Subject: Greeting robots for our restaurants

We run a chain of restaurants and want a robot hostess at each entrance. It notices guests, speaks to them, bows, turns and nods its head, and leads them to their table. It carries nothing. We expect to take 120 a year, and our own technicians will repair them.

It should look like a standing woman with folded hands, 1.4 to 1.75 m tall, within a floor area of 700 x 700 mm and no heavier than 50 kg. It should bow at least 15 degrees, turn its head at least 40 degrees each way and nod at least 10 degrees each way.

Our floors are level, with strips up to 3 mm high. They already have 30 mm magnetic guide tape and RFID tags. It should lead at 0.4 m/s or more, and stop within 100 mm when someone presses its stop button. Rooms run from 10 to 35 °C, often in damp air, and everything gets wiped daily.

Guests will touch it. It must stand a 100 N push backward on the chest, 100 N leaning down on a hand and a 200 N kick against the front of the base. A hand caught as it bows must not feel more than 150 N.

It should work ten hours on a charge, at 24 V and an average of 25 W. Our chargers give 29.4 V and 3 A through a 5.5 x 2.5 mm plug. One technician with hand tools should change a wheel, a drive motor or the battery on site within 30 minutes.

We understand you have machining, sheet metal, welding, plastics, printing, electronics and finishing in house, with suppliers for castings, mouldings, extrusions, gears and standard drives.

---

**What guests do to it**

I plan on 48 kg, or 471 N, at 1,560 mm tall. Three loads size the robot:

- The chest push acts about 1.2 m up, so it decides the stance and the column.
- A lean on the hands acts 255 mm ahead of the bow axis: 100 x 0.255 = 26 N m. The torso's own weight adds up to 6.5 N m, so the bow must hold 32 N m.
- The kick lands on the base cover, which needs steel behind it.

**Main choices**

| Question | Chosen | Alternative | Why it loses |
|---|---|---|---|
| Stance | Two middle drive wheels, four castors, skids at the edge | Two drive wheels and one castor, 690 mm wide and deep | With the mass a third of the way back, the half width there is 230 mm: 471 x 0.23 / 1.2 = 90 N tips it sideways, against about 106 N. The castor also runs on the tape |
| Bow drive | Crank and slotted link that only lifts | Gearmotor fixed to the bow axis | Sized for 32 N m and helped by 6.5 N m of weight, it presses a hand 0.23 m out with 38 / 0.23 = 165 N |
| Skirt material | PP | PA6 | Held at the hem, it rises 810 mm to the torso's rim. Damp swelling of 0.5 to 0.8% is 4 to 6.5 mm, which uses up most of the rim's gap, and a torso that bows by weight alone could stick |

**Keeping the driven tyres on the floor**

With four castors, a rigid drive wheel would lose contact at a floor strip. Each gearmotor therefore sits in a swing arm, pivoted 120 mm behind the axle. A 160 N spring acts 58 mm from the pivot: 160 x 58 / 120 = 77 N. With the drive's own weight the tyre bears about 105 N.

The arm leads, so forward thrust unloads the tyre. At a friction of 0.7 each tyre pushes 0.7 x 105 / (1 + 0.7 x 75 / 120) = 51 N, or 102 N for both. At 48 kg, two castors on a 3 mm strip ask up to 83 N and rolling about 13 N.

The motor gives 0.191 x 50 x 0.85 = 8 N m; 96 N shared by two 75 mm radii needs 3.6 N m each. At 60 rpm the 150 mm wheels run at 0.47 m/s. Spring-applied brakes close when power goes.

Castors 195 mm to each side leave the tape clear. Eight acetal skids, 5 mm above the floor, widen the stance when the robot tips.

A base 50 mm smaller at both sides and in front, with 45 kg in all, would tip at 82 N sideways and at 80 N from behind. So chassis plate and cover reach further out, and the skids with them: 47 mm at the sides adds 441 x 0.047 / 1.2 = 17 N, and 50 mm in front adds 18 N. At 48 kg that makes 99 x 48 / 45 = 106 N sideways and 98 x 48 / 45 = 105 N from behind, less 2 N because the mass moves 5 mm forward.

**A bow that comes down by weight alone**

A self-locking worm motor turns an 11 mm crank. Its link pulls a lever 58 mm behind the bow axis: 8 x 58 / 11 = 42 N m, or 40 after friction, against 32. The link's pull is 32 / 0.058 = 550 N, and the motor's output takes 1,000 N.

Going down, the slot lets the torso stop on whatever is in its way. The forearms keep 25 mm from the skirt at full bow. Both ends of travel lie near the crank's dead centres, so an overrun adds under one degree. Urethane buffers stand one degree beyond each end. A chest push 175 mm above the axis puts 100 x 175 / 35 = 500 N on one.

The 12 mm shaft carries about 640 N at the bearing beside the link, 19.5 mm inside the lug: 74 MPa in C45.

**The column inside the skirt**

Two 25 x 25 x 2 steel tubes carry the torso, so the skirt is only a cover. The weakest section is the lowest panel hole, 417 mm up. There the push gives 100 x 0.8 = 80 N m on 1,770 mm³, or 45 MPa.

Behind the cover's rim stand eight 4 mm steel brackets. Each holds a contact strip, and the three in front and the one behind also hold the ultrasonic sensors. Nothing looks sideways, so two of the strips guard each side. A kick on one toe, 85 mm below the chassis plate, gives 17 N m and about 170 MPa at its screw holes, below 235.

**Head and neck**

| Axis | Needed | Available |
|---|---|---|
| Turn, 45 degrees each way | under 0.2 N m | 0.9 N m: NEMA 17 stepper, 3:1 belt, two 6005 bearings |
| Nod, 15 degrees each way | 0.6 kg x 9.81 x 0.031 m = 0.18 N m at full bow and nod | 1.5 N m: standard servo |

The spindle is hollow, so the head's cable passes up its axis. Pins stop the turn at 48 degrees.

**Making 120 a year**

This volume doesn't repay injection tools for the large shells.

| Pieces | Material | Process |
|---|---|---|
| Base cover, torso halves, hatches | ABS | vacuum-formed, routed |
| Skirt; arms | PP; PA6 | rotomoulded, cut open |
| Head shells, neck sleeve, hands, collar, caps, ears | ASA | filament-printed |
| Heart border | PA12 | powder-printed |
| Visor, eye rings | resin | resin-printed |
| Chest carrier, speaker baffle | ABS | filament-printed |
| Chassis plate, column, rocker, torso frame | S235 | laser-cut or sawn; all but the chassis plate welded |
| Swing arms, posts, sonar brackets, battery holders, link, neck plates | S235, zinc-plated | laser-cut, most bent |
| Crank, nod pivot; bow shaft | S235; C45 | turned; shaft also ground |
| Wheel springs; skids | spring steel; acetal | coiled; turned |
| Panel, stay, hangers, switch plate, head and servo brackets | 5052-H32 | laser-cut, most bent |
| Bearing and pivot blocks; neck housing, spindle | 6061-T6 | sawn; turned |
| Three circuit boards | FR4 | soldered |

Forming needs draft, so the torso is split at its widest and each half tapers from the seam. The heart border is a separate piece because sheet can't form its crisp edge. The skirt is moulded closed, then opened at hem, waist and hatches.

I buy the motors, wheels, castors, bearings, battery, drivers, converters, sensors and switches.

**Power and cables**

The 24 V, 12 Ah pack holds 288 Wh, against 250 Wh for ten hours. The stop button and a plugged-in charger both open the relay that feeds every motor. Three looms pass in front of the bow shaft, so a bow slackens them. Where a neighbouring lead would do harm, the socket takes a different plug.

**Assembly and service**

The column goes on the chassis plate, then drives, castors, battery and electronics. The bow drive follows, then base cover and skirt from above, torso, neck and head. Drives, castors and floor sensors come out from below. Battery, controller board and drivers are reached through the skirt hatch, and the bow drive through the waist hatch.

**Check against the brief**

- Height: met, 1,560 mm. Floor area: met, 688 x 667 mm including the hands.
- Mass: not yet shown to be under 50 kg. A tally of the pieces gives about 48, of which the wider base and the side strips take 3; to be weighed, and if it's over, the chassis plate must lose steel.
- Bow 20, turn 45 and nod 15 degrees: met.
- Speed: met, 0.47 m/s. Strips: 2 mm stays free under the skids, but 102 N of grip against 96 at 48 kg rests on an assumed friction of 0.7. At 0.5, likely on a freshly wiped floor, it is 2 x 0.5 x 105 / (1 + 0.5 x 75 / 120) = 80 N, too little to start against a strip. Stronger wheel springs must be worked out, then tested on dry and wiped floors.
- Charger plug: met, 5.5 x 2.5 mm for 29.4 V and 3 A. Tape: the track sensor hangs 25 mm up; its reading range has to be checked against that. Tags: a reader is fitted, to be tested on yours.
- Stopping: about 60 mm estimated; to be tested.
- Chest push: the steel frame holds; the chest shell is to be tested. Tipping is estimated at 108 N for 45 kg, which is 108 x 48 / 45 = 115 N at 48 kg. Under 42 kg it would miss 100 N, so it must be tested at its final weight; if it tips below 100 N, steel low in the base must make up the difference.
- Lean on a hand: the bow drive holds it; the arm and bonded wrist are to be tested.
- Kick: the brackets hold it; the cover between them is to be tested.
- Trapped hand: under 90 N estimated on the way down; to be tested. Coming up, the motor drives with 40 N m or more, which can exceed 150 N on a hand behind the torso: missed there. Current shows little near the dead centres, so a force sensor in the link must make the controller stop and reverse; its limit has to be found by test.
- Ten hours and 25 W: the budget is logic and sound 6, drivers 4, neck 4, eyes 1, and wheels, brakes and bow 10 W; to be tested. A pack aged below 250 / 288 = 87% misses ten hours, so a larger one or a date for its replacement has to be settled.
- Damp air and temperature: PP answers the swelling; the rim's gap is to be tested warm and cold. The wheel springs are drawn in bare steel and need a coating against rust.
- Noticing guests and speaking: a range sensor and microphone in the chest and two speakers in the skirt hatch; to be tested.
- Daily wiping: to be tested on the painted shells.
- Thirty-minute repairs: to be tested. Wheels and drives come out from below, so one technician needs a stand to lay 48 kg down safely.

Known weak spots: it tips more easily sideways, at about 106 N, and forward, at about 103 N from behind. Nothing looks sideways or for a stair's edge, so it must keep to its tape: the controller opens the motor relay when the track sensor loses it. That stop and the side strips are to be tested. The outer front sonars sit 125 mm from the middle and look at most 16 degrees outward, so they miss what stands before a front corner, 300 mm out, nearer than 175 / tan 16° = 0.6 m. No strip stands at the corners either: whether a bump there presses the nearest one is to be tested too. If not, each front corner needs its own strip. The front skids overhang the castors by 155 mm, so a ramp steeper than about 1 in 31 grounds them.

Open points, none of them in the model that follows yet:

- Link sensor: the kind of cell, its cable on the moving link, the motor's overrun and the force limit have to be worked out. This holds up release.
- Ballast: holds it up only if a chest push below 100 N tips the robot.
- Stronger, coated wheel springs, a larger battery or its replacement date, the front corners' strips and a service stand: to be settled before release.

design.py (build123d, millimetres) builds the pieces and their assembly, and ends with product, the parts list, where each made piece names the folder of its shop programs. Its other words: bodies: what moves as one, the first standing still; joins: how the copies of a body hold; joints: a tree, each at 0 in the pose drawn; stops: copies that meet at the end of a range; loops: pins that close a linkage; couples: gears, screws, belts and cables; followers: pushed along until they touch; rolls: how it runs on the floor; springs: their two ends; cables: drawn only; order: each copy with the way it comes from, and how far; show: about six seconds of the product at work; along: threaded on before the wire is fixed; yearly: how many are made in a year; spec: the ratings, loads, sizes and flows of such a product; turn: leaves its place by turning; drives: what moves each axis. Part 1 of 4:

FILE: design.py
"""Restaurant greeting robot: two sprung drive wheels, a bow at the waist, a head that turns and nods. It faces -y."""

import functools
import math

from build123d import *


# ================================================================ outer sizes
HEIGHT = 1560
BOW_Z, NOD_Z = 1040, 1430                   # heights of the two cross axes
BOW_RANGE, TURN_RANGE, NOD_RANGE = 20, 45, 15
GLUE, PAINT_T = 0.1, 0.1                    # bond line; filler and paint

# Rows of the three large shells: height, half width, reach to the front, reach to the back, fullness (2 is an ellipse)
RIM_Z, HEM_Z = 28, 270
BASE_WALL, ROTO_WALL, PRINT_WALL, HEM_R = 4, 3.5, 3, 8
TORSO_WALL = {-1: 3.1, 1: 3.45}             # front and back
BASE_ROWS = [(RIM_Z, 344, 307, 360, 4.8), (110, 339, 302, 354, 4.8), (185, 330, 286, 320, 4.6), (228, 313, 258, 276, 4.3),
             (253, 288, 225, 236, 3.9), (266, 261, 194, 200, 3.5), (HEM_Z, 232, 164, 164, 3.3)]
WAIST_A, WAIST_R = 102, 86                  # the skirt ends in a ball about the bow axis: half width, radius
SKIRT_ROWS = [(HEM_Z + HEM_R, 244, 175, 175, 3.3), (415, 231, 165, 166, 3.1), (610, 201, 146, 150, 2.8), (810, 159, 121, 127, 2.5),
              (905, 135, 106, 111, 2.3), (975, 113, 93, 95, 2.1), (1015, 104, 87, 87, 2), (BOW_Z, WAIST_A, WAIST_R, WAIST_R, 2)]
TORSO_Z0, TORSO_Z1, TORSO_MID = 1080, 1338, 1215
TORSO_ROWS = [(1068, 94, 81, 85, 2), (1078, 100, 88, 86, 2), (1098, 114, 105, 90, 2.2), (1133, 134, 123, 95, 2.6),
              (1182, 155, 136, 101, 2.95), (1230, 163, 134, 105, 3.2), (1270, 161, 120, 102, 3.2), (1296, 157, 103, 95, 3),
              (1313, 149, 89, 86, 2.8), (1327, 119, 76, 75, 2.5), (1339, 76, 63, 63, 2.2), (1347, 58, 54, 54, 2.1)]
TORSO_DRAFT = 0.0003                        # each half shrinks by this share for each mm from the seam
SEAM = 0.4                                  # between the torso's halves, and under the collar
BACK_Y, BACK_WALL = 97, 3                   # flat of the back, and the wall there
OPENING = (290, 244, 40)                    # in the base's top and the hem: width, depth, corner
WAIST_OPENING, WAIST_OPENING_Y = (138, 122), -9     # slot in the ball's top
HATCH_T, HATCH_R, HATCH_LAP = 2.8, 25, 22
HATCHES = {"Skirt hatch": (230, 400, 580, 300), "Waist hatch": (150, 230, 922, 140)}       # width, height, middle, pitch of the screws
HATCH_SCREWS = {name: [(u * (wide - HATCH_LAP) / 2, z + v * pitch / 2) for u in (-1, 1) for v in (-1, 1)] for name, (wide, _, z, pitch) in HATCHES.items()}
SKIRT_NUTS = [spot for spots in HATCH_SCREWS.values() for spot in spots]
RIVET_NUTS = {4: (6, 7.5, 6), 6: (9, 13, 8)}        # by thread: hole, head, length behind the wall when set
RIVET_HEAD = 1.5                            # height of the M6 nut's flat head
SUNK_HEAD, SUNK = 9, 0.3                    # ISO 10642 M4; countersunk heads lie this far under the face
SPEAKER_Z, SPEAKER_Y, SPEAKER_D, SPEAKER_PITCH = (620, 710), 120, 62, 56
GRILLE = [(0, 0), *((r * math.cos(2 * math.pi * k / n), r * math.sin(2 * math.pi * k / n)) for r, n in ((11, 6), (22, 12)) for k in range(n))]
WINDOW_Z, WINDOW_PLAY = 154, 8              # holes in the base's back, round the controls

# Heart border: one half of its outer and inner line as (x, z), from the top notch to the tip
HEART_OUT = [(0, 1320), (29, 1322), (57, 1326), (83, 1325), (109, 1318), (130, 1303), (143, 1277), (148, 1244), (146, 1207),
             (133, 1170), (110, 1130), (79, 1105), (41, 1097), (16, 1095), (0, 1095)]
HEART_IN = [(0, 1302), (25, 1304), (46, 1307), (67, 1309), (88, 1304), (103, 1292), (110, 1272), (109, 1251), (101, 1228),
            (82, 1205), (59, 1188), (39, 1177), (21, 1169), (8, 1164), (0, 1162)]
HEART_RISE, HEART_BOND = 4, 0.3             # its bond line takes up the formed sheet's unevenness
PORT_Z, PORT_D, PORT_SLEEVE = 1152, 8, 12   # the sensor's hole under the heart's tip

# Collar rings, from its foot up the outside, over the rim and down the inside: half width, front, back, heights at front, side and back
COLLAR_RINGS = [(72, 58, 60, 1338, 1338, 1338), (73, 60, 63, 1340, 1350, 1353), (81, 64, 72, 1342, 1367, 1377),
                (92, 69, 86, 1344, 1385, 1401), (92, 67, 87, 1348, 1391, 1408), (87, 62, 82, 1348, 1390, 1407),
                (74, 55, 68, 1346, 1371, 1381), (59, 48, 54, 1344, 1353, 1356), (39, 39, 39, 1343, 1345, 1345),
                (39, 39, 39, 1338, 1338, 1338)]
NECK_D, NECK_WALL, NECK_Z = 73, 2.5, (1340, 1410)

HEAD_R, HEAD_H, HEAD_Y = 94, 87, -8         # a spheroid: radius, half height, centre ahead of the neck
HEAD_Z = HEIGHT - HEAD_H
HEAD_SEAM = 24                              # y of the joint between face and back
FACE_EXTRA = 2                              # the face is this much thicker in front, behind the visor
THROAT = (78, 100)                          # slot round the neck
HEAD_LUGS = [(x * 60, HEAD_Z + z * 50) for x in (-1, 1) for z in (-1, 1)]
VISOR_LINE = [(0, 1532), (31, 1530), (58, 1523), (76, 1512), (84, 1499), (80, 1484), (69, 1467), (47, 1454), (23, 1448), (0, 1447)]
VISOR_T, VISOR_APEX = 2, 5                  # its edge points at this y
EYE_ANGLE, EYE_Z, EYE_W, EYE_H, EYE_BAND, EYE_DOT = 13.3, 1488, 33, 40, 9, 4
EAR_D, EAR_SEAT, EAR_X, EAR_Z = 54, 88, 105, 1476

# Shoulder cap: round about an axis that leans in; (radius, height along the axis)
CAP_FOOT, CAP_LEAN = (189, -7, 1191), 6
CAP_LINE = [(42, 0), (48, 17), (55, 42), (59, 68), (56, 93), (45, 112), (25, 122), (0, 124)]

# Arms: the right one (-1, on -x) lies over the left (+1)
ARM_D, WRIST_D, ELBOW_BLEND = 66, 56, 26
ARM_X, ELBOW_Y, ELBOW_Z, ARM_TILT, UPPER_ARM = 193, -36, 1028, 10, 257
WRIST = {-1: (-81, -233, 1043), 1: (58, -199, 1009)}        # so far forward that a full bow leaves 25 between forearm and skirt
WRIST_BORE, WRIST_PEG, PEG_D = 32, 21, 5    # spigot of the hand, its peg's distance and hole
HAND_DROOP = {-1: 23, 1: 27}                # degrees below the horizontal
# Palm and fingers, from the wrist: along the hand, toward the thumb, toward the viewer; then half width, half thickness, fullness
PALM_ROWS = [(34, 3, 19, 33, 18, 2.3), (54, 5, 22, 38, 14, 2.6), (74, 6, 22, 38, 11.5, 3), (92, 4, 22, 32, 6, 3)]
FINGERS = [((66, 30, 22), (136, 25, 20)), ((66, 14, 22), (146, 8, 21)), ((66, -3, 22), (146, -9, 21)), ((64, -19, 22), (138, -26, 20))]
FINGER_R, FINGER_WEB = (9.8, 7.5), 8        # root and tip; the web that joins the fingers
THUMB, THUMB_R = ((28, 18, 17), (70, 40, 15)), (13, 9)

# ================================================================ chassis, all
CLEAR = {3: 3.4, 4: 4.5, 5: 5.5, 6: 6.6, 8: 9}      # clearance holes
CLINCH_HOLE, STANDOFF_HOLE = 5.4, 4.2       # self-clinching M4 nuts and M3 standoffs
THIN, MIDDLE, THICK, HEAVY = 2, 3, 4, 6     # sheet and plate
LEAD_IN = 0.5
BEARINGS = {"6005": (25, 47, 12, 32)}       # bore, outside, width, inner ring
SEAT_GRIP, JOURNAL_GRIP, PIN_GRIP = 0.02, 0.01, 0.02        # interference: an outer ring in an N7 seat, inner rings on k5 to m5 journals, m6 dowels
SEAT_PLAY = 0.01                            # an outer ring that slides into an H7 seat
SHOULDER_SCREWS = {8: (13, 5.5, 6, 11), 10: (16, 7, 8, 13)}     # ISO 7379, by shoulder: head, its height, thread, its length
PIN_D, PIN_L, BUSH_D, BUSH_GRIP = 8, 10, 12, 0.04       # pivots in sintered bronze bushes
DOWEL_D = 4
KEY_DEPTH = {4: (2.5, 1.8), 5: (3, 2.3)}    # DIN 6885 A, by width: in the shaft, in the hub

PLATE_Z = 114
DECK_Z = PLATE_Z + HEAVY
PLATE_LINE = [(170, -288), (325, -160), (325, -76), (224, -76), (224, 100), (325, 100), (325, 182), (125, 342)]       # left half
PLATE_WINDOWS = [(0, -162, 210, 156), (0, 207, 210, 146), (-138, 0, 76, 130), (138, 0, 76, 130)]       # middle, width, depth
WHEEL_D, WHEEL_W, WHEEL_X, AXLE_D = 150, 40, 250, 15
AXLE_Z = WHEEL_D / 2
MOTOR_X, MOTOR_SIDE, MOTOR_PCD, MOTOR_OFFSET, MOTOR_PILOT = 217, 80, 94, 15, 34        # 80 mm gearhead
MOTOR_HOLES = [(u * MOTOR_PCD / 8 ** 0.5, v * MOTOR_PCD / 8 ** 0.5 - MOTOR_OFFSET) for u in (-1, 1) for v in (-1, 1)]
HUB_SEAT, HUB_END, WHEEL_KEY = 5, 35.5, (5, 25, 20)     # from the gearhead's face; the key's width, length and middle
PIVOT_Y, PIVOT_L, SWING_EDGES, SWING_R = 120, 50, (-12, 27), 6      # swing arm: its pivot, that pin's length, its edges from the axle, its corners
BLOCK = (25, 50, 45)                        # flat bar, and its sawn length
BLOCK_X, BLOCK_SCREW, BLOCK_DOWEL = MOTOR_X - (PIVOT_L - THICK) / 2, 7.5, 17.5      # its middle; screws and dowels to each side of that
# The spring's 6.7 N/mm gives 160 N as fitted; with the drive's own weight each tyre bears 105 N, 92 to 120 over its travel of 9 each way
SPRING_X, SPRING_Y, SPRING_WIRE, SPRING_D, SPRING_COILS, SPRING_FREE, SPRING_L = 198, 62, 2.5, 18, 16, 85, 61
GUIDE_D, GUIDE_L = 10, 70                   # the shoulder screw in the spring; its head stops the arm's drop
SWING_UP = math.degrees(math.asin((PLATE_Z - AXLE_Z - SWING_EDGES[1]) / (PIVOT_Y + MOTOR_OFFSET + SWING_EDGES[1] - SWING_R)))
SWING_DOWN = math.degrees(math.atan((GUIDE_L - SPRING_L - THICK - 0.05) / (PIVOT_Y - SPRING_Y + SHOULDER_SCREWS[GUIDE_D][0] / 2)))
CASTOR_D, CASTOR_TRAIL, CASTOR_X = 75, 28, 195
CASTORS = {f"{end} {side}": (s * CASTOR_X, y) for end, y in (("front", -162), ("rear", 215)) for side, s in (("left", 1), ("right", -1))}
CASTOR_HOLES = [(x, y) for x in (-30, 30) for y in (-21, 21)]
SKID_D, SKID_EDGE, SKID_CLEAR = 25, 2, 5    # the skids land before the sonars or the cover's rim
SKIDS = [(s * x, y) for x, y in ((62, -278), (315, -145), (315, 168), (110, 332)) for s in (-1, 1)]
HEM_SCREWS, HEM_PLAY, DRIVER_HOLE = [(x, y) for x in (135, -135) for y in (132, -132)], 1, 16
POST_W, POST_FEET = 40, [(33, -11), (33, 11)]
BATTERY, BATTERY_Y, BATTERY_SOCKETS, STRAP_X = (140, 60, 100), 90, [(55, 80), (-55, 80), (-35, 80)], 87
BATTERY_PAD = (120, 30, 2)                  # 3 mm foam, as the strap squeezes it
HANGER_Y, HANGER_FEET, HANGER_HOLES, SENSOR_Z = 75, [(-30, -17), (30, -17)], [(-35, 62), (35, 62)], 25
SIDE_EDGES = [(339.5, -102, 89), (-339.5, -102, -89), (339.5, 126, 91), (-339.5, 126, -91)]        # brackets that carry only a switching edge, given like the sonars
SONARS = [(0, -303, 0), (-125, -302.5, -1), (125, -302.5, 1), (0, 355.5, 180)]      # on the inside of the cover's rim: x, y, degrees turned
BRACKET_W, BRACKET_KNEE, BRACKET_LEAN, BRACKET_TOE, BRACKET_FOOT = 50, (13, 52), 4, 24, 59      # a sonar's bracket leans as the cover does
SONAR_TILT, SONAR_DROP, SONAR_D, SONAR_BODY = 15, 35, 10, (26, 31, 8)       # degrees upward, so that the beam clears the floor; its axis below the knee
SONAR_FEET, SONAR_HOLES = [(-14, 35), (14, 35)], [(-9, 17), (9, 17)]
EDGE, EDGE_RISE = (BRACKET_W, 25, 8), 20    # the switching edge on each bracket, 2 behind the cover; its middle above the knee
SWITCH_Y, SWITCH_W, SWITCH_FEET = 319, 150, [(-55, -18), (55, -18)]
# On the switch plate: x; thread, bezel, height, depth
CONTROLS = {"Main switch": (54, (22, 28, 5, 32)), "Fuse holder": (20, (12, 16, 5, 34)), "Charge socket": (-20, (12, 16, 4, 20)), "Gauge": (-54, (22, 28, 3, 28))}
CABLE_HOLES, CABLE_HOLE_D = [(x, y) for x in (-137, 137) for y in (-95, 95)], 24

TUBE, TUBE_WALL, TUBE_X = 25, 2, 45
SLEEVE_D, SLEEVE_WALL, WELD_BEVEL = 10, 1.5, 1      # welded into a bevel and dressed flush, where a bolt passes through a tube
FOOT_SIZE = (170, 110)
FOOT_HOLES = [(x, y) for x in (-72, 72) for y in (-42, 42)]
RUNG_Z, VENT = (380, 780, 955), 4.2
WAIST_Z, WAIST_SIZE, LOOM_Y = 990, (126, 100), -26      # top of the waist plate, its size, its cable hole
PAD, PAD_FLOOR = (25, 22, 10), 4            # the rubber pads that centre the skirt on the column: foot, top, height
PADS = [(x, y) for x in (-67, 67) for y in (-52, 52)]
TIE_D, TIE_W = 17, 4.8                      # cable ties round the loom, pushed into the tubes' vent holes

PANEL_SIZE, PANEL_Z = (240, 350), 580
PANEL_HOLES = [(u * TUBE_X, v * 163) for u in (-1, 1) for v in (-1, 1)]
# Bought modules on the panel, seen from behind: middle (u, v), width, height, depth, sockets
MODULES = {"Wheel driver": ((-50, -112), 124, 76, 30, 4), "Terminal block": ((68, -130), 90, 30, 18, 5), "Motor relay": ((68, -86), 90, 36, 28, 6),
           "Logic converter": ((-86, -45), 58, 36, 18, 2), "Servo converter": ((0, -45), 66, 36, 18, 2), "Bow driver": ((86, -35), 58, 46, 20, 3),
           "Stepper driver": ((86, 35), 58, 46, 18, 3), "Speech module": ((-65, 125), 80, 44, 12, 3), "Radio module": ((6, 125), 50, 26, 8, 1)}
MODULE_EAR, SOCKET_H = 8, 6
BOARD_T = 1.6
BOARD_SIZE, BOARD_AT, BOARD_STAND = (140, 96), (-42, 36), 7
BOARD_HOLES = [(u * (BOARD_SIZE[0] / 2 - 5), v * (BOARD_SIZE[1] / 2 - 5)) for u in (-1, 1) for v in (-1, 1)]
# Sockets of the controller board: middle and number of pins. They are JST XH, or JST PH where a neighbour's lead with another pin-out must not fit
SOCKETS = {"supply": (-54, -38, 2), "relay": (-41, -38, 3, "PH"), "wheels": (-16, -38, 11), "track": (10, -38, 4), "tag": (27, -38, 4), "bow": (44, -38, 4, "PH"),
           "sonar 1": (-58, -22, 3), "sonar 2": (-58, -8, 3), "sonar 3": (-58, 6, 3), "sonar 4": (-58, 20, 3),
           "stepper": (58, -22, 4, "PH"), "upright": (60, -8, 2), "bowed": (60, 4, 2), "front edges": (60, 16, 2), "rear edge": (60, 28, 2),
           "speech": (-40, 38, 4), "radio": (-14, 38, 4), "loom": (22, 38, 10), "charger": (46, 38, 2, "PH")}

# ================================================================ bow, all
SHAFT_D, SHAFT_PLAY = 12, 0.03
LUG_X, LUG_W, LUG_TAB, LUG_TAB_Y = 50, 64, (10, 5), 22      # inner face, width; the tabs that set it in the waist plate
SHAFT_COLLAR = (22, 12)                     # DIN 705 A 12: diameter, width
ROCKER_X, ROCKER_TOP, ROCKER_Y, ROCKER_FOOT = 41, 84, (-20, 28), 38         # outer face; top and underside from the bow axis
FLANGE_HOLES = [(-24, 0), (24, 0)]          # KFL001 flange bearing
# Both ends of the bow lie near the crank's dead centres, so a motor that runs on goes only 0.8 degrees past them
LEVER, CRANK_R, CRANK_ANGLE, CRANK_Y, LINK_L = (58, -10), 11, -69, 56, 140
PIN_Y = CRANK_Y + CRANK_R * math.cos(math.radians(CRANK_ANGLE))
PIN_Z = BOW_Z + LEVER[1] - math.sqrt(LINK_L ** 2 - (LEVER[0] - PIN_Y) ** 2)
CRANK_Z = PIN_Z - CRANK_R * math.sin(math.radians(CRANK_ANGLE))
CRANK_D, CRANK_T, WORM_SHAFT, WORM_PCD, WORM_X = 46, 14, 12, 62, 6
WORM_PILOT, WORM_CAN, CRANK_KEY = 26, (22, -132, -29), (4, 12, 14)      # round the output's bearing; the motor's far end; width, length and middle
WORM_HOLES = [(WORM_PCD / 2 * math.cos(a), WORM_PCD / 2 * math.sin(a)) for a in map(math.radians, (90, 210, 330))]
# The link only lifts. The torso follows it down by its own weight, 2 to 6.5 N m, so it rests on a hand behind its arms with under 90 N and can always be raised
LINK_EYE, LINK_W, LINK_SLOT, ROLLER_PLAY = 24, 14, 2 * CRANK_R + 2, 0.2
PIN_X = ROCKER_X - THICK                    # the link lies inside this face
STOP_X, STOP_Y = ROCKER_X - THICK / 2, 35    # under the cheeks: buffers on the left, switches on the right
BUFFER_HEAD, BUFFER_L, BUFFER_GAP = 10, 20, 0.7     # they stop the rocker one degree past each end
# Panel-mount plunger switch: it trips after 0.5 of its stroke, stands 1.5 in at the end of the bow and 2.1 in with the rocker on its buffer
PLUNGER_D, PLUNGER_L, PLUNGER_STROKE, PLUNGER_PUSH = 8, 22, 6, 1.5
LIMIT_BODY, LIMIT_BUSH, PANEL_NUT = (49, 17.5, 24), (12, 14), 3

# ================================================================ torso frame and neck, all
FRAME_Z = BOW_Z + ROCKER_TOP
FRAME_HOLES = [(x, y) for x in (-20, 20) for y in (-9, 19)]
SPINE_Y, BAR_Y, BAR_Z, BAR_X = 4, -28, 1250, 163.5
BAR_FRONT, BAR_BACK = BAR_Y - TUBE / 2, BAR_Y + TUBE / 2
SPINE_RISE = BAR_Z - TUBE / 2 - FRAME_Z - THICK
SPINE_TILT, SPINE_L = math.degrees(math.atan2(SPINE_Y - BAR_Y, SPINE_RISE)), math.hypot(SPINE_Y - BAR_Y, SPINE_RISE)
SPINE_VENT, TORSO_LOOM_Y = 16, 38           # the vent hole, from the spine's foot; where the loom rises behind it
CHEST_BOLTS = [(-78, BAR_Z), (78, BAR_Z), (-26, PORT_Z), (26, PORT_Z)]
SHELF_BOLTS = (-25, 25)
ARM_SEAT = BAR_X + HEAVY + RIVET_HEAD
ARM_BOLTS, ARM_PINS = [(s, u) for s in (188, 240) for u in (-11, 11)], [(200, 0), (228, 0)]       # from the elbow: along the upper arm, and backward
CAP_SCREWS = (208, 238)                     # from the elbow, along the upper arm
NOTCH_D, NOTCH_X, NOTCH_Z = 46, 140, (1253, 1224)       # hole-saw cuts in each half's rim
NOTCHES = {-1: [(-25, NOTCH_Z[0]), *((-4, z) for z in NOTCH_Z)], 1: [(2, z) for z in NOTCH_Z]}
STAY_X, STAY_Z = 60, (1174, 1262)
BACK_SCREWS = [(x, z) for x in (-40, 40) for z in (1185, 1250)]
STOP_Z, STOP_HOLE = 1217, 22.5              # 22 mm panel button
WAIST_BOARD, WAIST_BOARD_AT, WAIST_BOARD_STAND = (70, 40), (42, 1219), 8       # outside the stay's left leg: size; y, z; its standoffs
WAIST_BOARD_HOLES = [(u * (WAIST_BOARD[0] / 2 - 5), v * (WAIST_BOARD[1] / 2 - 5)) for u in (-1, 1) for v in (-1, 1)]
WAIST_SOCKETS = {"loom": (-9, -13, 10), "driver": (16, -13, 4), "six volts": (-26, 0, 2), "range": (-9, 0, 5), "stop": (8, 0, 2, "PH"), "home": (23, 0, 3),
                 "neck": (-12, 13, 6), "stepper": (12, 13, 4)}      # JST XH; the stop button's is JST PH, which the 6 V lead doesn't fit
SENSOR_Y, SENSOR_PITCH = -104, 20

SHELF_Z, SHELF_W, SHELF_BACK = 1288, 78, 63
HOUSING_D, HOUSING_H, HOUSING_PILOT, HOUSING_BORE, HOUSING_PCD = 72, 44, (52, 2.5), 42, 62
UPPER_SEAT = BEARINGS["6005"][1] + SEAT_PLAY
HOUSING_HOLES = [(x * HOUSING_PCD / 8 ** 0.5, y * HOUSING_PCD / 8 ** 0.5) for x in (-1, 1) for y in (-1, 1)]
HOME_Z, HOME_SEAT, STOP_PIN_Z = 1309, (18, 35), 1339        # the spot face for the home switch's nut: diameter, y
STOP_PIN_D, STOP_PIN_R, STOP_PIN_ANGLE = 5, 29, 58          # they stop the neck at 48 degrees
STOP_PINS = [(s * STOP_PIN_R * math.sin(math.radians(STOP_PIN_ANGLE)), STOP_PIN_R * math.cos(math.radians(STOP_PIN_ANGLE))) for s in (-1, 1)]
SPINDLE_Z0, SPINDLE_BORE, SPINDLE_NECK, SPINDLE_FLANGE, SPINDLE_PILOT, SPINDLE_FLAT = 1266, 13, 30, (46, 14), (18, 5), 12
DECK_UNDER = 1398                           # where the neck sleeve lies on the spindle
YOKE_Z, YOKE_X, YOKE_W = DECK_UNDER + PRINT_WALL, 28, 30
YOKE_SCREWS = [(x, y) for x in (-13.5, 13.5) for y in (-9, 9)]
PULLEY_TEETH, BELT_PITCH, BELT_W, BELT_Z, STEPPER_X = (60, 20), 2, 6, 1273, 58.6        # GT2, 200 mm belt
NEMA = (42, 31, 22)                         # NEMA 17: side, hole pitch, pilot
STEPPER_HOLES = [(x * NEMA[1] / 2, y * NEMA[1] / 2) for x in (-1, 1) for y in (-1, 1)]
SLIDE_SCREWS, SLIDE = [(14, 54), (30, 54)], 2       # they hold the stepper's plate, in slots that tension the belt
SET_Z = 1281.5                              # set screws of both pulleys
SPACERS = [(-33, 35), (33, 35)]
SERVO = (40.5, 20, 26, 10)                  # standard servo: length, width, depth under the flange, output from the end
SERVO_HOLES = [(u, SERVO[0] / 2 - SERVO[3] + v) for u in (-5, 5) for v in (-24, 24)]
HORN_X, HORN_D, HORN_HOLES = 47, 20, [(7, 0), (-7, 0), (0, 7), (0, -7)]
NOD_BLOCK, NOD_STOP_R, NOD_STOP = (25, 60, 12), 25, 16.5        # opposite the servo; its stop screw's radius, and the degrees that this allows
NOD_FLOAT = 1                               # between that block and the pivot's disc: the servo alone locates the head sideways
TAB_Y, BRACKET_BACK, BRACKET_Z = -26, 38, (1440, 1480)
FACE_SCREWS = [(x, z) for x in (-62, 62) for z in (1449, 1471)]
EYE_BOARD, EYE_BOARD_Y = (100, 54), -62
EYE_BOARD_HOLES = [(u * 45, v * 22) for u in (-1, 1) for v in (-1, 1)]
EYE_SOCKETS = {"neck": (0, -21, 6), "servo": (24, 22, 3)}


# ================================================================ sculpted bodies
def even(rows, count):
    """Rows at even steps, on curves that pass through the given ones and never overshoot them."""
    steps = [math.hypot(b[0] - a[0], max(abs(v - u) for u, v in zip(a[1:], b[1:]))) for a, b in zip(rows, rows[1:])]
    rates = [[(v - u) / h for u, v in zip(a, b)] for a, b, h in zip(rows, rows[1:], steps)]
    slopes = [rates[0], *([2 * p * q / (p + q) if p * q > 0 else 0 for p, q in zip(a, b)] for a, b in zip(rates, rates[1:])), rates[-1]]
    out = []
    for i in range(count):
        s, k = i * sum(steps) / (count - 1), 0
        while k < len(steps) - 1 and s > steps[k]:
            s, k = s - steps[k], k + 1
        t, h = s / steps[k], steps[k]
        out.append(tuple((1 + 2 * t) * (1 - t) ** 2 * a + t * (1 - t) ** 2 * h * p + t * t * (3 - 2 * t) * b + t * t * (t - 1) * h * q
                         for a, b, p, q in zip(rows[k], rows[k + 1], slopes[k], slopes[k + 1])))
    return out


def squircle(n, count):
    """Points round |u|^n + |v|^n = 1, beginning at +v."""
    turns = [2 * math.pi * k / count + math.pi / 2 for k in range(count)]
    return [(math.cos(t) / r, math.sin(t) / r) for t in turns for r in [(abs(math.cos(t)) ** n + abs(math.sin(t)) ** n) ** (1 / n)]]


def ring(points):
    return Wire([Edge.make_spline(list(points), periodic=True, parameters=list(range(len(points) + 1)))])


def reach(v, front, back):
    return v * ((back + front) / 2 + (back - front) / 2 * math.tanh(3 * v) / math.tanh(3))


def level(row, count=32):
    z, half, front, back, n = row
    return [Vector(half * u, reach(v, front, back), z) for u, v in squircle(n, count)]


def inset(rows, wall, count=32):
    """The points of each row, moved in by wall, square to the skin. The first and last rows stay flat."""
    grid, out = [level(row, count) for row in rows], []
    for i, points in enumerate(grid):
        below, above = grid[max(i - 1, 0)], grid[min(i + 1, len(grid) - 1)]
        moved = [p - (points[(j + 1) % count] - points[j - 1]).cross(above[j] - below[j]).normalized() * wall for j, p in enumerate(points)]
        z = sum(p.Z for p in moved) / count
        out.append([Vector(p.X, p.Y, z) for p in moved] if i in (0, len(grid) - 1) else moved)
    return out


def run_on(rows, by):
    """The first row carried on downward by that much."""
    return tuple(a + (a - b) * by / (rows[1][0] - rows[0][0]) for a, b in zip(rows[0], rows[1]))


def sewn(*bands):
    """A solid from bands of rings that end on each other, closed flat at both ends."""
    bands = [[ring(points) for points in band] for band in bands]
    faces = [face for band in bands for face in Shell.make_loft(band).faces()]
    return Solid(Shell([Face(bands[0][0]), *faces, Face(bands[-1][-1])])).fix()


@functools.cache
def base_body(wall=0.0, below=12):
    """The base cover's skin or the room inside it, running on below the rim."""
    grid = inset(even([run_on(BASE_ROWS, below), *BASE_ROWS[1:]], 26), wall, 48)
    grid[-1] = [Vector(p.X, p.Y, HEM_Z - wall) for p in grid[-1]]
    return sewn(grid)


@functools.cache
def skirt_body(wall=0.0):
    """The skirt's skin or the room inside it, closed at the hem and over the waist ball."""
    ball = [(BOW_Z + WAIST_R * math.sin(t), WAIST_A * math.cos(t), *[WAIST_R * math.cos(t)] * 2, 2) for t in map(math.radians, range(14, 71, 14))]
    grid = inset(even(SKIRT_ROWS, 32) + ball, wall)
    z, half, front, back, n = SKIRT_ROWS[0]
    corner = [level((z - (HEM_R - wall) * math.cos(t), *[size - HEM_R + (HEM_R - wall) * math.sin(t) for size in (half, front, back)], n))
              for t in map(math.radians, (0, 22.5, 45, 67.5))]
    return sewn(corner + grid[:1], grid)


def skirt_point(x, z):
    """The point of the skirt's back behind (x, z)."""
    half, front, back, n = row_at(SKIRT_ROWS, z)
    return Vector(x, reach((1 - abs(x / half) ** n) ** (1 / n), front, back), z)


def row_at(rows, z):
    rows = even(rows, 120)
    low, high = next(pair for pair in zip(rows, rows[1:]) if pair[1][0] >= z)
    return [a + (b - a) * (z - low[0]) / (high[0] - low[0]) for a, b in zip(low[1:], high[1:])]


def normal_of(surface, x, z):
    """The outward normal of the chest or of the skirt's back."""
    p = surface(x, z)
    normal = (surface(x + 0.2, z) - p).cross(surface(x, z + 0.2) - p).normalized()
    return normal if normal.Y * p.Y > 0 else -normal


def block(x, y, z):
    """A box between pairs of coordinates."""
    return Solid.make_box(abs(x[1] - x[0]), abs(y[1] - y[0]), abs(z[1] - z[0]), Plane((min(x), min(y), min(z))))


@functools.cache
def torso_body(side, wall=0.0, past=0.0):
    """The skin of the torso's front (-1) or back (+1) half, or the room inside it, running on past the rims and the seam."""
    shrink = lambda p: 1 - side * TORSO_DRAFT * p.Y
    grid = [[Vector(p.X * shrink(p), p.Y, TORSO_MID + (p.Z - TORSO_MID) * shrink(p)) for p in points] for points in inset(even(TORSO_ROWS, 28), wall)]
    return (sewn(grid) & block((-200, 200), (-side * past, BACK_Y - min(wall, BACK_WALL) if side > 0 else -200), (1000, 1400))).solid()


def chest_point(x, z):
    """The point of the chest's skin in front of (x, z)."""
    y = -90
    for _ in range(8):
        shrink = 1 + TORSO_DRAFT * y
        half, front, back, n = row_at(TORSO_ROWS, TORSO_MID + (z - TORSO_MID) / shrink)
        y = (y + 3 * reach(-(1 - abs(x / shrink / half) ** n) ** (1 / n), front, back)) / 4
    return Vector(x, y, z)


def both_sides(half):
    return [*half, *((-x, z) for x, z in half[-2:0:-1])]


def heart_bead():
    """A rounded band between the heart's two lines, its foot sunk into the chest."""
    def band(share, rise):
        spots = [(xo + (xi - xo) * share, zo + (zi - zo) * share) for (xo, zo), (xi, zi) in zip(HEART_OUT, HEART_IN)]
        half = [chest_point(x, z) + normal_of(chest_point, x, z) * rise for x, z in spots]
        return ring([*half, *(Vector(-p.X, p.Y, p.Z) for p in half[-2:0:-1])])
    outer, inner = band(0, -2), band(1, -2)
    crown = [band(share, HEART_RISE * rise) for share, rise in ((0.03, 0.3), (0.12, 0.75), (0.3, 1), (0.5, 1), (0.7, 1), (0.88, 0.75), (0.97, 0.3))]
    return Solid(Shell([*Shell.make_loft([outer, *crown, inner]).faces(), *Shell.make_loft([inner, band(0.5, -6), outer]).faces()])).fix()


def collar_body():
    """A flared funnel whose rim runs down from the nape to a V in front."""
    def height(u, v, front, side, back):
        turn = math.atan2(abs(u), -v) / math.pi * 2        # 0 in front, 1 at the side, 2 behind
        return front + (side - front) * turn * (1.25 - 0.25 * turn) if turn < 1 else side + (back - side) * (1 - (2 - turn) ** 2)
    bands = [[ring([Vector(half * u, reach(v, front, back), height(u, v, *heights)) for u, v in squircle(2, 24)]) for half, front, back, *heights in rows]
             for rows in (even(COLLAR_RINGS[:4], 6), COLLAR_RINGS[3:6], even(COLLAR_RINGS[5:9], 6), COLLAR_RINGS[8:])]
    return Solid(Shell([*(face for band in bands for face in Shell.make_loft(band).faces()), Face(bands[0][0], [bands[-1][-1]])])).fix()


@functools.cache
def head_body(wall=0.0):
    with BuildPart() as head:
        with BuildSketch(Plane((0, HEAD_Y, HEAD_Z), x_dir=(0, 1, 0), z_dir=(1, 0, 0))):
            Ellipse(HEAD_R - wall, HEAD_H - wall)
            split(bisect_by=Plane.YZ)
        revolve(axis=Axis((0, HEAD_Y, 0), (0, 0, 1)))
    return head.part.solid()


def visor_cone(grow=0.0):
    """The visor's outline, grown all round, as a cone out of the head: its edge stands nearly square to the skin."""
    line = [Vector(x, HEAD_Y - HEAD_R * math.sqrt(1 - (x / HEAD_R) ** 2 - ((z - HEAD_Z) / HEAD_H) ** 2), z) for x, z in both_sides(VISOR_LINE)]
    apex = Vector(0, VISOR_APEX, HEAD_Z)
    line = [p + (p - apex).cross(line[(k + 1) % len(line)] - line[k - 1]).normalized() * grow for k, p in enumerate(line)]
    return Solid.make_loft([ring([apex + (p - apex) * ((y - apex.Y) / (p.Y - apex.Y)) for p in line]) for y in (-10, -110)], ruled=True)


def eye_plane(side):
    """On the head's axis at the eyes' height, looking out through one eye."""
    angle = math.radians(side * EYE_ANGLE)
    return Plane((0, HEAD_Y, EYE_Z), x_dir=(math.cos(angle), math.sin(angle), 0), z_dir=(math.sin(angle), -math.cos(angle), 0))


def eye_band(side, grow=0.0, filled=False):
    """The ring of one eye, grown at both edges, carried out through the face."""
    with BuildPart() as band:
        with BuildSketch(eye_plane(side).offset(HEAD_R - 30)):
            Ellipse(EYE_W / 2 + grow, EYE_H / 2 + grow)
            if not filled:
                Ellipse(EYE_W / 2 - EYE_BAND - grow, EYE_H / 2 - EYE_BAND - grow, mode=Mode.SUBTRACT)
        extrude(amount=40)
    return band.part


def eye_dot(side):
    """On the skin in the middle of one eye, looking out square to it."""
    plane, rise = eye_plane(side), EYE_Z - HEAD_Z
    out = HEAD_R * math.sqrt(1 - (rise / HEAD_H) ** 2)
    return Plane(plane.origin + plane.z_dir * out, x_dir=plane.x_dir, z_dir=plane.z_dir * out / HEAD_R ** 2 + Vector(0, 0, rise / HEAD_H ** 2))


def cap_body(side, wall=0.0):
    top, lean = CAP_LINE[-1][1], math.radians(CAP_LEAN)
    line = [(r - wall * min(1, r / 40), wall + h * (top - 2 * wall) / top) for r, h in CAP_LINE]
    foot, up = (side * CAP_FOOT[0], *CAP_FOOT[1:]), Vector(-side * math.sin(lean), 0, math.cos(lean))
    inward = Vector(-side * math.cos(lean), 0, -math.sin(lean))
    with BuildPart() as cap:
        with BuildSketch(Plane(foot, x_dir=inward, z_dir=inward.cross(up))):
            with BuildLine():
                Spline(line, tangents=((0.3, 1), (-1, 0)))
                Polyline(line[-1], (0, wall), line[0])
            make_face()
        revolve(axis=Axis(foot, up))
    return cap.part.solid()


ARM_UP = Vector(0, math.sin(math.radians(ARM_TILT)), math.cos(math.radians(ARM_TILT)))
ARM_BACK = Vector(0, ARM_UP.Z, -ARM_UP.Y)


def elbow(side):
    return Vector(side * ARM_X, ELBOW_Y, ELBOW_Z)


def forearm(side):
    return (Vector(WRIST[side]) - elbow(side)).normalized()


def arm_frame(side):
    """An arm's own frame: the elbow is its origin, x runs up the upper arm, and the forearm lies in the xy plane."""
    return Plane(elbow(side), x_dir=ARM_UP, z_dir=ARM_UP.cross(forearm(side)))


def arm_body(side, wall=0.0):
    """Upper arm, elbow and forearm with the shoulder's flat, in the arm's frame."""
    frame, rings = arm_frame(side), []
    wrist = frame.to_local_coords(Vector(WRIST[side]))
    down, out, across, lower = Vector(-1, 0, 0), wrist.normalized(), Vector(0, 0, 1), wrist.length
    spots = [*(wall - UPPER_ARM + (UPPER_ARM - wall - 39) * k / 12 for k in range(12)), *range(-39, 39, 13), *(39 + (lower - wall - 39) * k / 10 for k in range(11))]
    for s in spots:                         # the sections lean toward the elbow's mitre
        turn = min(max((s + ELBOW_BLEND) / (2 * ELBOW_BLEND), 0), 1)
        centre = down * s + (out - down) * (turn ** 2 * ELBOW_BLEND + max(s - ELBOW_BLEND, 0))
        way = (down + (out - down) * turn).normalized()
        normal = down + (out - down) * (1 + math.sin(math.pi / 2 * min(max(s / 110, -1), 1))) / 2
        radius = (ARM_D + (WRIST_D - ARM_D) * max(s / lower, 0)) / 2 - wall * (1 + 0.1 * max(1 - (s / 60) ** 2, 0))      # the wall runs thicker at the elbow
        spokes = [(across * u + way.cross(across) * v) * radius for u, v in squircle(2, 16)]
        rings.append([centre + p - way * (p.dot(normal) / way.dot(normal)) for p in spokes])
    flat, foot = ARM_X - ARM_SEAT - wall, 172 - 0.4 * wall
    with BuildPart() as arm:
        add(sewn(rings[:13], rings[12:19], rings[18:]))
        with BuildSketch(Plane(frame.to_local_coords(elbow(side)), x_dir=(1, 0, 0), z_dir=in_arm(side, ARM_UP.cross(Vector(-side, 0, 0))))):
            Polygon((foot - 20, flat + 20), (foot, flat), (UPPER_ARM + 40, flat), (UPPER_ARM + 40, flat + 20), align=None)
        extrude(amount=ARM_D, both=True, mode=Mode.SUBTRACT)
    return arm.part.solid()


def in_arm(side, way):
    """A direction, in an arm's frame."""
    return arm_frame(side).to_local_coords(elbow(side) + Vector(way))


def wrist_plane(side):
    """The forearm's end face: z out of the arm, x toward the thumb."""
    way, up = forearm(side), hand_frame(side)[1]
    return Plane(WRIST[side], x_dir=up - way * up.dot(way), z_dir=way)


def hand_frame(side):
    """Along the hand, toward the thumb, toward the viewer."""
    droop = math.radians(HAND_DROOP[side])
    return Vector(-side * math.cos(droop), 0, -math.sin(droop)), Vector(-side * math.sin(droop), 0, math.cos(droop)), Vector(0, -1, 0)


def hand_axes(side):
    """The same three directions, in the wrist's frame."""
    wrist = wrist_plane(side)
    return [wrist.to_local_coords(wrist.origin + way) for way in hand_frame(side)]


def on_hand(side, u, v, w):
    along, up, out = hand_axes(side)
    return along * u + up * v + out * w


def palm_body(side):
    (along, up, _), way, r = hand_axes(side), Vector(0, 0, 1), WRIST_D / 2 - 2.5
    rows = [(way * GLUE, way, r, r, 2), (way * 17, (way * 2 + along).normalized(), r + 2, r - 3, 2)]
    rows += [(on_hand(side, u, v, w), (along * 3 + way * (k == 0)).normalized(), wide, thick, n) for k, (u, v, w, wide, thick, n) in enumerate(PALM_ROWS)]
    rings = []
    for centre, normal, wide, thick, n in rows:
        edge = (up - normal * up.dot(normal)).normalized()
        rings.append([centre + edge * u * wide + normal.cross(edge) * v * thick for u, v in squircle(n, 16)])
    return sewn(rings)


def finger_body(root, tip, radii):
    long, (big, small) = (tip - root).length, radii
    with BuildPart() as finger:
        with BuildSketch(Plane.XZ):
            with BuildLine():
                RadiusArc((0, -big), (big, 0), -big)
                Line((big, 0), (small, long))
                RadiusArc((small, long), (0, long + small), -small)
                Line((0, long + small), (0, -big))
            make_face()
        revolve(axis=Axis.Z)
    return finger.part.solid().moved(Plane(root, z_dir=tip - root).location)


# ================================================================ shells
LOW, HIGH = (Align.CENTER, Align.CENTER, Align.MIN), (Align.CENTER, Align.CENTER, Align.MAX)


def facing(point, way, x_dir=None):
    """The place whose z points that way."""
    return Plane(Vector(point), x_dir=x_dir, z_dir=Vector(way)).location


def rod(point, way, d, length, back=0.0):
    """A cylinder from back behind a point to length ahead of it."""
    return Solid.make_cylinder(d / 2, length + back, Plane(Vector(point) - Vector(way).normalized() * back, z_dir=Vector(way)))


def across_y(y):
    """The sketch plane at y whose coordinates are x and z; it extrudes toward -y."""
    return Plane.XZ.offset(-y)


def opening_sketch(d):
    """The service opening that the base cover and the hem share, and four holes for the hem's nuts."""
    with BuildSketch() as sketch:
        RectangleRounded(*OPENING)
        with Locations(*HEM_SCREWS):
            Circle(d / 2)
    return sketch.sketch


def sunk_hole(point, way, d, mouth, depth):
    """The cutter for a hole with a countersink of 90 degrees, in a face that looks that way."""
    return facing(point, way) * turned([(0, -depth), (d, -depth), (d, (d - mouth) / 2 - SUNK), (mouth, -SUNK), (mouth, 5), (0, 5)])


def make_base_cover():
    with BuildPart() as part:
        add(base_body())
        add(base_body(BASE_WALL, 20), mode=Mode.SUBTRACT)
        split(bisect_by=Plane.XY.offset(RIM_Z))
        split(bisect_by=Plane.XY.offset(HEM_Z - PAINT_T), keep=Keep.BOTTOM)     # the skirt's seat is faced, so that the hem's nuts take the screws' force
        extrude(Pos(0, 0, HEM_Z) * opening_sketch(RIVET_NUTS[6][1] + HEM_PLAY), amount=10, both=True, mode=Mode.SUBTRACT)
        with BuildSketch(across_y(SWITCH_Y + 40)):
            for x, (_, bezel, *_) in CONTROLS.values():
                with Locations((x, WINDOW_Z)):
                    Circle((bezel + WINDOW_PLAY) / 2)
        extrude(amount=50, mode=Mode.SUBTRACT)
    return part.part


def hatch_seat(x, z):
    """A point of the skirt's back and the way out of it."""
    return skirt_point(x, z), normal_of(skirt_point, x, z)


def make_skirt():
    with BuildPart() as part:
        add(skirt_body())
        add(skirt_body(ROTO_WALL), mode=Mode.SUBTRACT)
        extrude(Pos(0, 0, HEM_Z) * opening_sketch(RIVET_NUTS[6][0]), amount=10, both=True, mode=Mode.SUBTRACT)
        with BuildSketch(Plane.XY.offset(BOW_Z + 30)):
            with Locations((0, WAIST_OPENING_Y)):
                SlotOverall(*WAIST_OPENING)
        extrude(amount=WAIST_R, mode=Mode.SUBTRACT)
        with BuildSketch(across_y(200)):
            for wide, high, z, _ in HATCHES.values():
                with Locations((0, z)):
                    RectangleRounded(wide - 2 * HATCH_LAP, high - 2 * HATCH_LAP, HATCH_R)
        extrude(amount=150, mode=Mode.SUBTRACT)
        add([sunk_hole(*hatch_seat(x, z), *RIVET_NUTS[4][:2], 8) for x, z in SKIRT_NUTS], mode=Mode.SUBTRACT)
    return part.part


def hatch(name):
    """Vacuum-formed ABS, lying on the skirt's back."""
    wide, high, z, _ = HATCHES[name]
    with BuildPart() as part:
        with BuildSketch(across_y(200)):
            with Locations((0, z)):
                RectangleRounded(wide, high, HATCH_R)
        extrude(amount=160)
        add(skirt_body(-HATCH_T - GLUE), mode=Mode.INTERSECT)
        add(skirt_body(-GLUE), mode=Mode.SUBTRACT)
        seats = [hatch_seat(*spot) for spot in HATCH_SCREWS[name]]
        add([sunk_hole(point + normal * (HATCH_T + GLUE), normal, CLEAR[4], SUNK_HEAD, 8) for point, normal in seats], mode=Mode.SUBTRACT)
    return part.part


def make_skirt_hatch():
    """Covers the electronics, and has two speaker grilles."""
    with BuildPart() as part:
        add(hatch("Skirt hatch"))
        add([rod((x, 100, z + dz), (0, 1, 0), 5, 100) for z in SPEAKER_Z for x, dz in GRILLE], mode=Mode.SUBTRACT)
    return part.part


def make_waist_hatch():
    """Covers the bow's motor, crank, link, switches and buffers."""
    return hatch("Waist hatch")


def make_speaker_baffle():
    """Two rings, bonded behind the grilles."""
    with BuildPart() as part:
        with BuildSketch(across_y(SPEAKER_Y)):
            with Locations((0, sum(SPEAKER_Z) / 2)):
                Rectangle(6, SPEAKER_Z[1] - SPEAKER_Z[0])
            with Locations(*[(0, z) for z in SPEAKER_Z]):
                Circle(SPEAKER_D / 2 + 4)
                with GridLocations(SPEAKER_PITCH, SPEAKER_PITCH, 2, 2):
                    Circle(6.5)
                Circle(SPEAKER_D / 2, mode=Mode.SUBTRACT)
        extrude(amount=-40)
        add(skirt_body(), mode=Mode.INTERSECT)
        with BuildSketch(across_y(SPEAKER_Y)):
            with Locations(*[(0, z) for z in SPEAKER_Z]):
                with GridLocations(SPEAKER_PITCH, SPEAKER_PITCH, 2, 2):
                    Circle(1.15)
        extrude(amount=-9.5, mode=Mode.SUBTRACT)
    return part.part


def torso_half(side):
    with BuildPart() as part:
        add(torso_body(side))
        add(torso_body(side, TORSO_WALL[side], 5), mode=Mode.SUBTRACT)
        add(block((-200, 200), (side * SEAM / 2, side * 200), (TORSO_Z0, TORSO_Z1 - SEAM)), mode=Mode.INTERSECT)
        for y, z in NOTCHES[side]:
            add([rod((s * NOTCH_X, y, z), (s, 0, 0), NOTCH_D, 40) for s in (-1, 1)], mode=Mode.SUBTRACT)
    return part.part


def make_torso_front():
    with BuildPart() as part:
        add(torso_half(-1))
        add(rod((0, -100, PORT_Z), (0, -1, 0), PORT_SLEEVE, 50), mode=Mode.SUBTRACT)
    return part.part


def make_torso_back():
    """The rear half comes off for service and carries the stop button."""
    with BuildPart() as part:
        add(torso_half(1))
        with BuildSketch(across_y(BACK_Y)):
            with Locations(*BACK_SCREWS):
                Circle(CLEAR[4] / 2)
            with Locations((0, STOP_Z)):
                Circle(STOP_HOLE / 2)
        extrude(amount=10, both=True, mode=Mode.SUBTRACT)
    return part.part


def make_heart_border():
    """The raised bead on the chest, located by the sleeve round the sensor's hole."""
    port = chest_point(0, PORT_Z)
    with BuildPart() as part:
        add(heart_bead())
        add(torso_body(-1, -HEART_BOND), mode=Mode.SUBTRACT)
        add(rod(port, (0, 1, 0), PORT_SLEEVE - 0.4, 5, back=2))
        add(rod(port, (0, 1, 0), PORT_D, 10, back=10), mode=Mode.SUBTRACT)
    return part.part


def make_chest_carrier():
    """Four legs bonded into the chest take the frame's bolts; a bridge carries the presence sensor."""
    (top_x, top_z), (low_x, low_z) = CHEST_BOLTS[1], CHEST_BOLTS[3]
    with BuildPart() as part:
        with BuildSketch(across_y(BAR_FRONT)):
            for side in (-1, 1):
                SlotCenterPoint((side * (top_x + low_x) / 2, (top_z + low_z) / 2), (side * top_x, top_z), 20)
            with Locations((0, (top_z + low_z) / 2)):
                Rectangle(top_x + low_x, 16)
        extrude(amount=5)
        add([Solid.make_cone(9, 13, 110, Plane((x, BAR_FRONT, z), z_dir=(0, -1, 0))) for x, z in CHEST_BOLTS])
        add(block((-low_x, low_x), (SENSOR_Y, SENSOR_Y - 8), (low_z - 8, low_z + 8)))
        add(torso_body(-1, TORSO_WALL[-1] + GLUE), mode=Mode.INTERSECT)
        with BuildSketch(across_y(BAR_FRONT)):
            with Locations(*CHEST_BOLTS):
                Circle(3.5)
        extrude(amount=16, mode=Mode.SUBTRACT)
        with BuildSketch(across_y(SENSOR_Y)):
            with Locations((0, PORT_Z)):
                Circle(PORT_D / 2)
                with GridLocations(SENSOR_PITCH, 0, 2, 1):
                    Circle(1.15)
        extrude(amount=8, mode=Mode.SUBTRACT)
    return part.part


def make_collar():
    with BuildPart() as part:
        add(collar_body())
        for x, y in SPACERS:
            with Locations(Pos(x, y, TORSO_Z1 + 30) * Rot(0, 0, 45)):
                CounterBoreHole(CLEAR[4] / 2, 4.2, 26, 31)
    return part.part


def cap_screw_seat(side, along):
    """Where one of the cap's screws meets the back of the upper arm."""
    return elbow(side) + ARM_UP * along + ARM_BACK * ARM_D / 2

def shoulder_cap(side):
    """A puffed sleeve that slides on from the side and closes round the torso's shoulder."""
    outer, seats = cap_body(side), [cap_screw_seat(side, along) for along in CAP_SCREWS]
    slot = Plane(elbow(side) + ARM_UP * 140, x_dir=(-side, 0, 0), z_dir=ARM_UP)
    with BuildPart() as part:
        add(outer)
        add(cap_body(side, PRINT_WALL).cut(*[rod(seat + ARM_BACK * GLUE, ARM_BACK, 13, 40) for seat in seats]), mode=Mode.SUBTRACT)
        for half in (-1, 1):
            add(torso_body(half, -0.5), mode=Mode.SUBTRACT)
        with BuildSketch(slot):
            SlotCenterPoint((30, 0), (0, 0), ARM_D + 1)
        extrude(amount=60, mode=Mode.SUBTRACT)
        with BuildSketch(Plane.XZ):             # blunts the slot's edges
            Polygon((side * 172, 1184), (side * 145, 1214), (side * 145, 1170), (side * 172, 1170), align=None)
        extrude(amount=60, both=True, mode=Mode.SUBTRACT)
        for seat in seats:
            add(rod(seat, ARM_BACK, CLEAR[4], 5, back=1), mode=Mode.SUBTRACT)
            add(rod(seat + ARM_BACK * 4, ARM_BACK, 8.4, 40), mode=Mode.SUBTRACT)
    return part.part


def make_left_cap():
    return shoulder_cap(1)


def make_right_cap():
    with BuildPart() as part:
        add(mirror(shoulder_cap(1), Plane.YZ, mode=Mode.PRIVATE))
    return part.part


def on_shoulder(spots):
    """The y and z of spots that are given along and across the upper arm."""
    return [tuple(elbow(1) + ARM_UP * along + ARM_BACK * back)[1:] for along, back in spots]


def arm_holes(side):
    """Each hole of an arm, in its frame: where it enters, which way, its diameter and its countersink."""
    frame, wrist = arm_frame(side), wrist_plane(side)
    holes = [((side * ARM_SEAT, y, z), (side, 0, 0), d, 0) for spots, d in ((ARM_BOLTS, RIVET_NUTS[6][0]), (ARM_PINS, DOWEL_D + 0.2)) for y, z in on_shoulder(spots)]
    holes += [(cap_screw_seat(side, along), -ARM_BACK, *RIVET_NUTS[4][:2]) for along in CAP_SCREWS]
    holes += [(wrist.origin, -wrist.z_dir, WRIST_BORE, 0), (wrist.origin + wrist.x_dir * WRIST_PEG, -wrist.z_dir, PEG_D, 0)]
    return [(frame.to_local_coords(Vector(point)), in_arm(side, way), *sizes) for point, way, *sizes in holes]


def arm(side):
    with BuildPart() as part:
        add(arm_body(side))
        add(arm_body(side, ROTO_WALL), mode=Mode.SUBTRACT)
        add([sunk_hole(point, -way, d, mouth, ROTO_WALL + 2) if mouth else rod(point, way, d, ROTO_WALL + 2, back=2) for point, way, d, mouth in arm_holes(side)], mode=Mode.SUBTRACT)
    return part.part


def make_left_arm():
    return arm(1)


def make_right_arm():
    return arm(-1)


def hand(side):
    """Palm, four fingers and thumb; a spigot and a peg set it on the wrist, whose middle is its origin."""
    with BuildPart() as part:
        add(palm_body(side))
        for root, tip in FINGERS:
            add(finger_body(on_hand(side, *root), on_hand(side, *tip), FINGER_R))
        web = [on_hand(side, u, v, FINGERS[1][1][2] - FINGER_WEB / 2) for u, v, _ in (FINGERS[0][0], *(tip for _, tip in FINGERS), FINGERS[-1][0])]
        extrude(Face(Wire.make_polygon(web)), amount=FINGER_WEB, dir=hand_axes(side)[2])
        add(finger_body(on_hand(side, *THUMB[0]), on_hand(side, *THUMB[1]), THUMB_R))
        with BuildSketch(Plane.XY.offset(2)):
            Circle(WRIST_BORE / 2 - 0.15)
        extrude(amount=-12)
        chamfer(part.faces().filter_by(GeomType.PLANE).sort_by(Axis.Z)[0].edges(), 1)
        add(rod((WRIST_PEG, 0, 0), (0, 0, -1), PEG_D - 0.3, ROTO_WALL, back=2))
    return part.part


def make_left_hand():
    return hand(1)


def make_right_hand():
    return hand(-1)


def make_neck_sleeve():
    """Turns with the head; its deck lies between the spindle and the yoke. Its origin is the deck's underside."""
    with BuildPart() as part:
        with BuildSketch(Plane.XY.offset(NECK_Z[0] - DECK_UNDER)):
            Circle(NECK_D / 2)
            Circle(NECK_D / 2 - NECK_WALL, mode=Mode.SUBTRACT)
        extrude(amount=NECK_Z[1] - NECK_Z[0])
        with BuildSketch():
            Circle(NECK_D / 2 - 1)
            Circle(SPINDLE_PILOT[0] / 2 + 0.15, mode=Mode.SUBTRACT)
            with Locations(*YOKE_SCREWS):
                Circle(CLEAR[4] / 2, mode=Mode.SUBTRACT)
        extrude(amount=PRINT_WALL)
    return part.part


def head_half(side, fittings):
    """The face (-1) or back (+1) of the head, with lugs at the seam, these fittings inside, and the slot for the neck."""
    with BuildPart() as lugs:
        with BuildSketch(across_y(HEAD_SEAM)):
            for x, z in HEAD_LUGS:
                SlotCenterPoint((x * 1.1, z + (z - HEAD_Z) * 0.1), (x, z), 11)
        extrude(amount=14 if side < 0 else -30)
    with BuildPart() as part:
        add(head_body())
        add(head_body(PRINT_WALL).translate((0, FACE_EXTRA if side < 0 else 0, 0)).cut(lugs.part, *fittings), mode=Mode.SUBTRACT)
        split(bisect_by=across_y(HEAD_SEAM), keep=Keep.TOP if side < 0 else Keep.BOTTOM)
        with BuildSketch(Plane.XY.offset(NOD_Z - 15)):
            SlotOverall(THROAT[1], THROAT[0], rotation=90)
            with Locations((0, THROAT[1] / 4)):
                RectangleRounded(THROAT[0], THROAT[1] / 2, 10)
        extrude(amount=-40, mode=Mode.SUBTRACT)
        with BuildSketch(Plane.XY.offset(NOD_Z - 30)):          # the slot's sharp lip is taken off
            SlotOverall(THROAT[1] - 2, THROAT[0] - 2, rotation=90)
        with BuildSketch(Plane.XY.offset(NOD_Z - 46)):
            SlotOverall(THROAT[1] + 12, THROAT[0] + 12, rotation=90)
        loft(mode=Mode.SUBTRACT)
    return part.part


def make_face_shell():
    """With a recess for the visor, seats for the ears, ribs for the head bracket and posts for the eye board."""
    ribs = [block((s * (HORN_X + 5), s * HEAD_R), (TAB_Y, TAB_Y - 10), (BRACKET_Z[0] - 2, BRACKET_Z[1] + 2)) for s in (-1, 1)]
    ears = [rod((s * (EAR_SEAT - 4), HEAD_Y, EAR_Z), (s, 0, 0), EAR_D + 6, 20) for s in (-1, 1)]
    posts = [rod((x, EYE_BOARD_Y - BOARD_T, EYE_Z + z), (0, -1, 0), 7, 40) for x, z in EYE_BOARD_HOLES]
    gussets = [block((x, 2 * x), (EYE_BOARD_Y - 8, -HEAD_R - 20), (EYE_Z + z - 2.5, EYE_Z + z + 2.5)) for x, z in EYE_BOARD_HOLES]
    with BuildPart() as part:
        add(head_half(-1, [*ribs, *ears, *posts, *gussets]))
        add(visor_cone(0.3).cut(head_body(VISOR_T + GLUE)), mode=Mode.SUBTRACT)
        for s in (-1, 1):
            for depth, rise in ((HEAD_R - 24, 0), (HEAD_R + 6, 6)):     # the eye's window opens upward, square to the skin
                with BuildSketch(eye_plane(s).offset(depth)):
                    with Locations((0, rise)):
                        Ellipse(EYE_W / 2 + 2 + rise / 3, EYE_H / 2 + 2 + rise * 1.1)
            loft(mode=Mode.SUBTRACT)
            add(rod((s * EAR_SEAT, HEAD_Y, EAR_Z), (s, 0, 0), EAR_D + 0.4, 10), mode=Mode.SUBTRACT)
        add([*(rod((x, HEAD_SEAM, z), (0, -1, 0), 4, 9) for x, z in HEAD_LUGS), *(rod((x, TAB_Y, z), (0, -1, 0), 5, 10) for x, z in FACE_SCREWS),
             *(rod((x, EYE_BOARD_Y - BOARD_T, EYE_Z + z), (0, -1, 0), 2.3, 9.5) for x, z in EYE_BOARD_HOLES)], mode=Mode.SUBTRACT)
    return part.part


def make_head_back():
    with BuildPart() as part:
        add(head_half(1, []))
        for d, start in ((CLEAR[3], -1), (6.4, 4)):
            add([rod((x, HEAD_SEAM + start, z), (0, 1, 0), d, 40) for x, z in HEAD_LUGS], mode=Mode.SUBTRACT)
    return part.part


def make_visor():
    """Black and polished. The eye rings lie flush in it, on a ledge; two spokes behind each carry its pupil, which has a lit dot."""
    with BuildPart() as part:
        add(head_body())
        add(head_body(VISOR_T), mode=Mode.SUBTRACT)
        add(visor_cone(), mode=Mode.INTERSECT)
        for side in (-1, 1):
            add(eye_band(side, 1.6, filled=True) & head_body(VISOR_T / 2).cut(head_body(2 * VISOR_T)))
            add(eye_band(side, GLUE).cut(head_body(VISOR_T + GLUE)), mode=Mode.SUBTRACT)
            add(eye_band(side, -1).cut(eye_plane(side).location * block((-30, 30), (-1, 1), (0, 200))), mode=Mode.SUBTRACT)
            add(holes(eye_dot(side), [(0, 0)], EYE_DOT + GLUE, 3 * VISOR_T), mode=Mode.SUBTRACT)
    return part.part


def make_eye_ring():
    """A red lens, drawn looking straight ahead."""
    with BuildPart() as part:
        add(eye_band(0))
        add(head_body(), mode=Mode.INTERSECT)
        add(head_body(VISOR_T), mode=Mode.SUBTRACT)
    return part.part


def make_ear():
    high = EAR_X - EAR_SEAT
    with BuildPart() as part:
        with BuildSketch(Plane.XZ):
            with BuildLine():
                Polyline((0, high), (0, 0), (EAR_D / 2, 0), (EAR_D / 2, 6))
                Spline((EAR_D / 2, 6), (EAR_D / 2 - 5, high - 4), (0, high), tangents=((0, 1), (-1, 0)))
            make_face()
        revolve(axis=Axis.Z)
    return part.part


# ================================================================ sheet, tube and machined pieces, all
def bent(line, t, width, plane):
    """A strip of sheet along this mid-line, with inside radii of one thickness and rounded corners."""
    points = [Vector(*p) for p in line]
    ways = [(b - a).normalized() for a, b in zip(points, points[1:])]
    normals = [Vector(-way.Y, way.X) for way in ways]
    shifts = [normals[0], *((a + b) / (1 + a.dot(b)) for a, b in zip(normals, normals[1:])), normals[-1]]
    with BuildPart() as strip:
        with BuildSketch(plane) as section:
            Polygon(*[tuple(p - s * t / 2)[:2] for p, s in zip(points, shifts)], *[tuple(p + s * t / 2)[:2] for p, s in zip(points[::-1], shifts[::-1])], align=None)
            for p, s, a, b in zip(points[1:], shifts[1:], ways, ways[1:]):
                inward = s * math.copysign(t / 2, a.cross(b).Z)
                for corner, radius in ((p + inward, t), (p - inward, 2 * t)):
                    fillet(min(section.vertices(), key=lambda v: (Vector(v) - corner).length), radius)
        extrude(amount=width / 2, both=True)
        corners = [plane.from_local_coords(p + Vector(0, 0, z)) for p in (points[0], points[-1]) for z in (-width / 2, width / 2)]
        fillet([min(strip.edges(), key=lambda e: (e @ 0.5 - corner).length) for corner in corners], 4)
    return strip.part


def holes(plane, spots, d, reach):
    """Cutters for holes square to a plane, reaching that far to both sides of it."""
    return [rod(plane.from_local_coords(Vector(*spot)), plane.z_dir, d, reach, back=reach) for spot in spots]
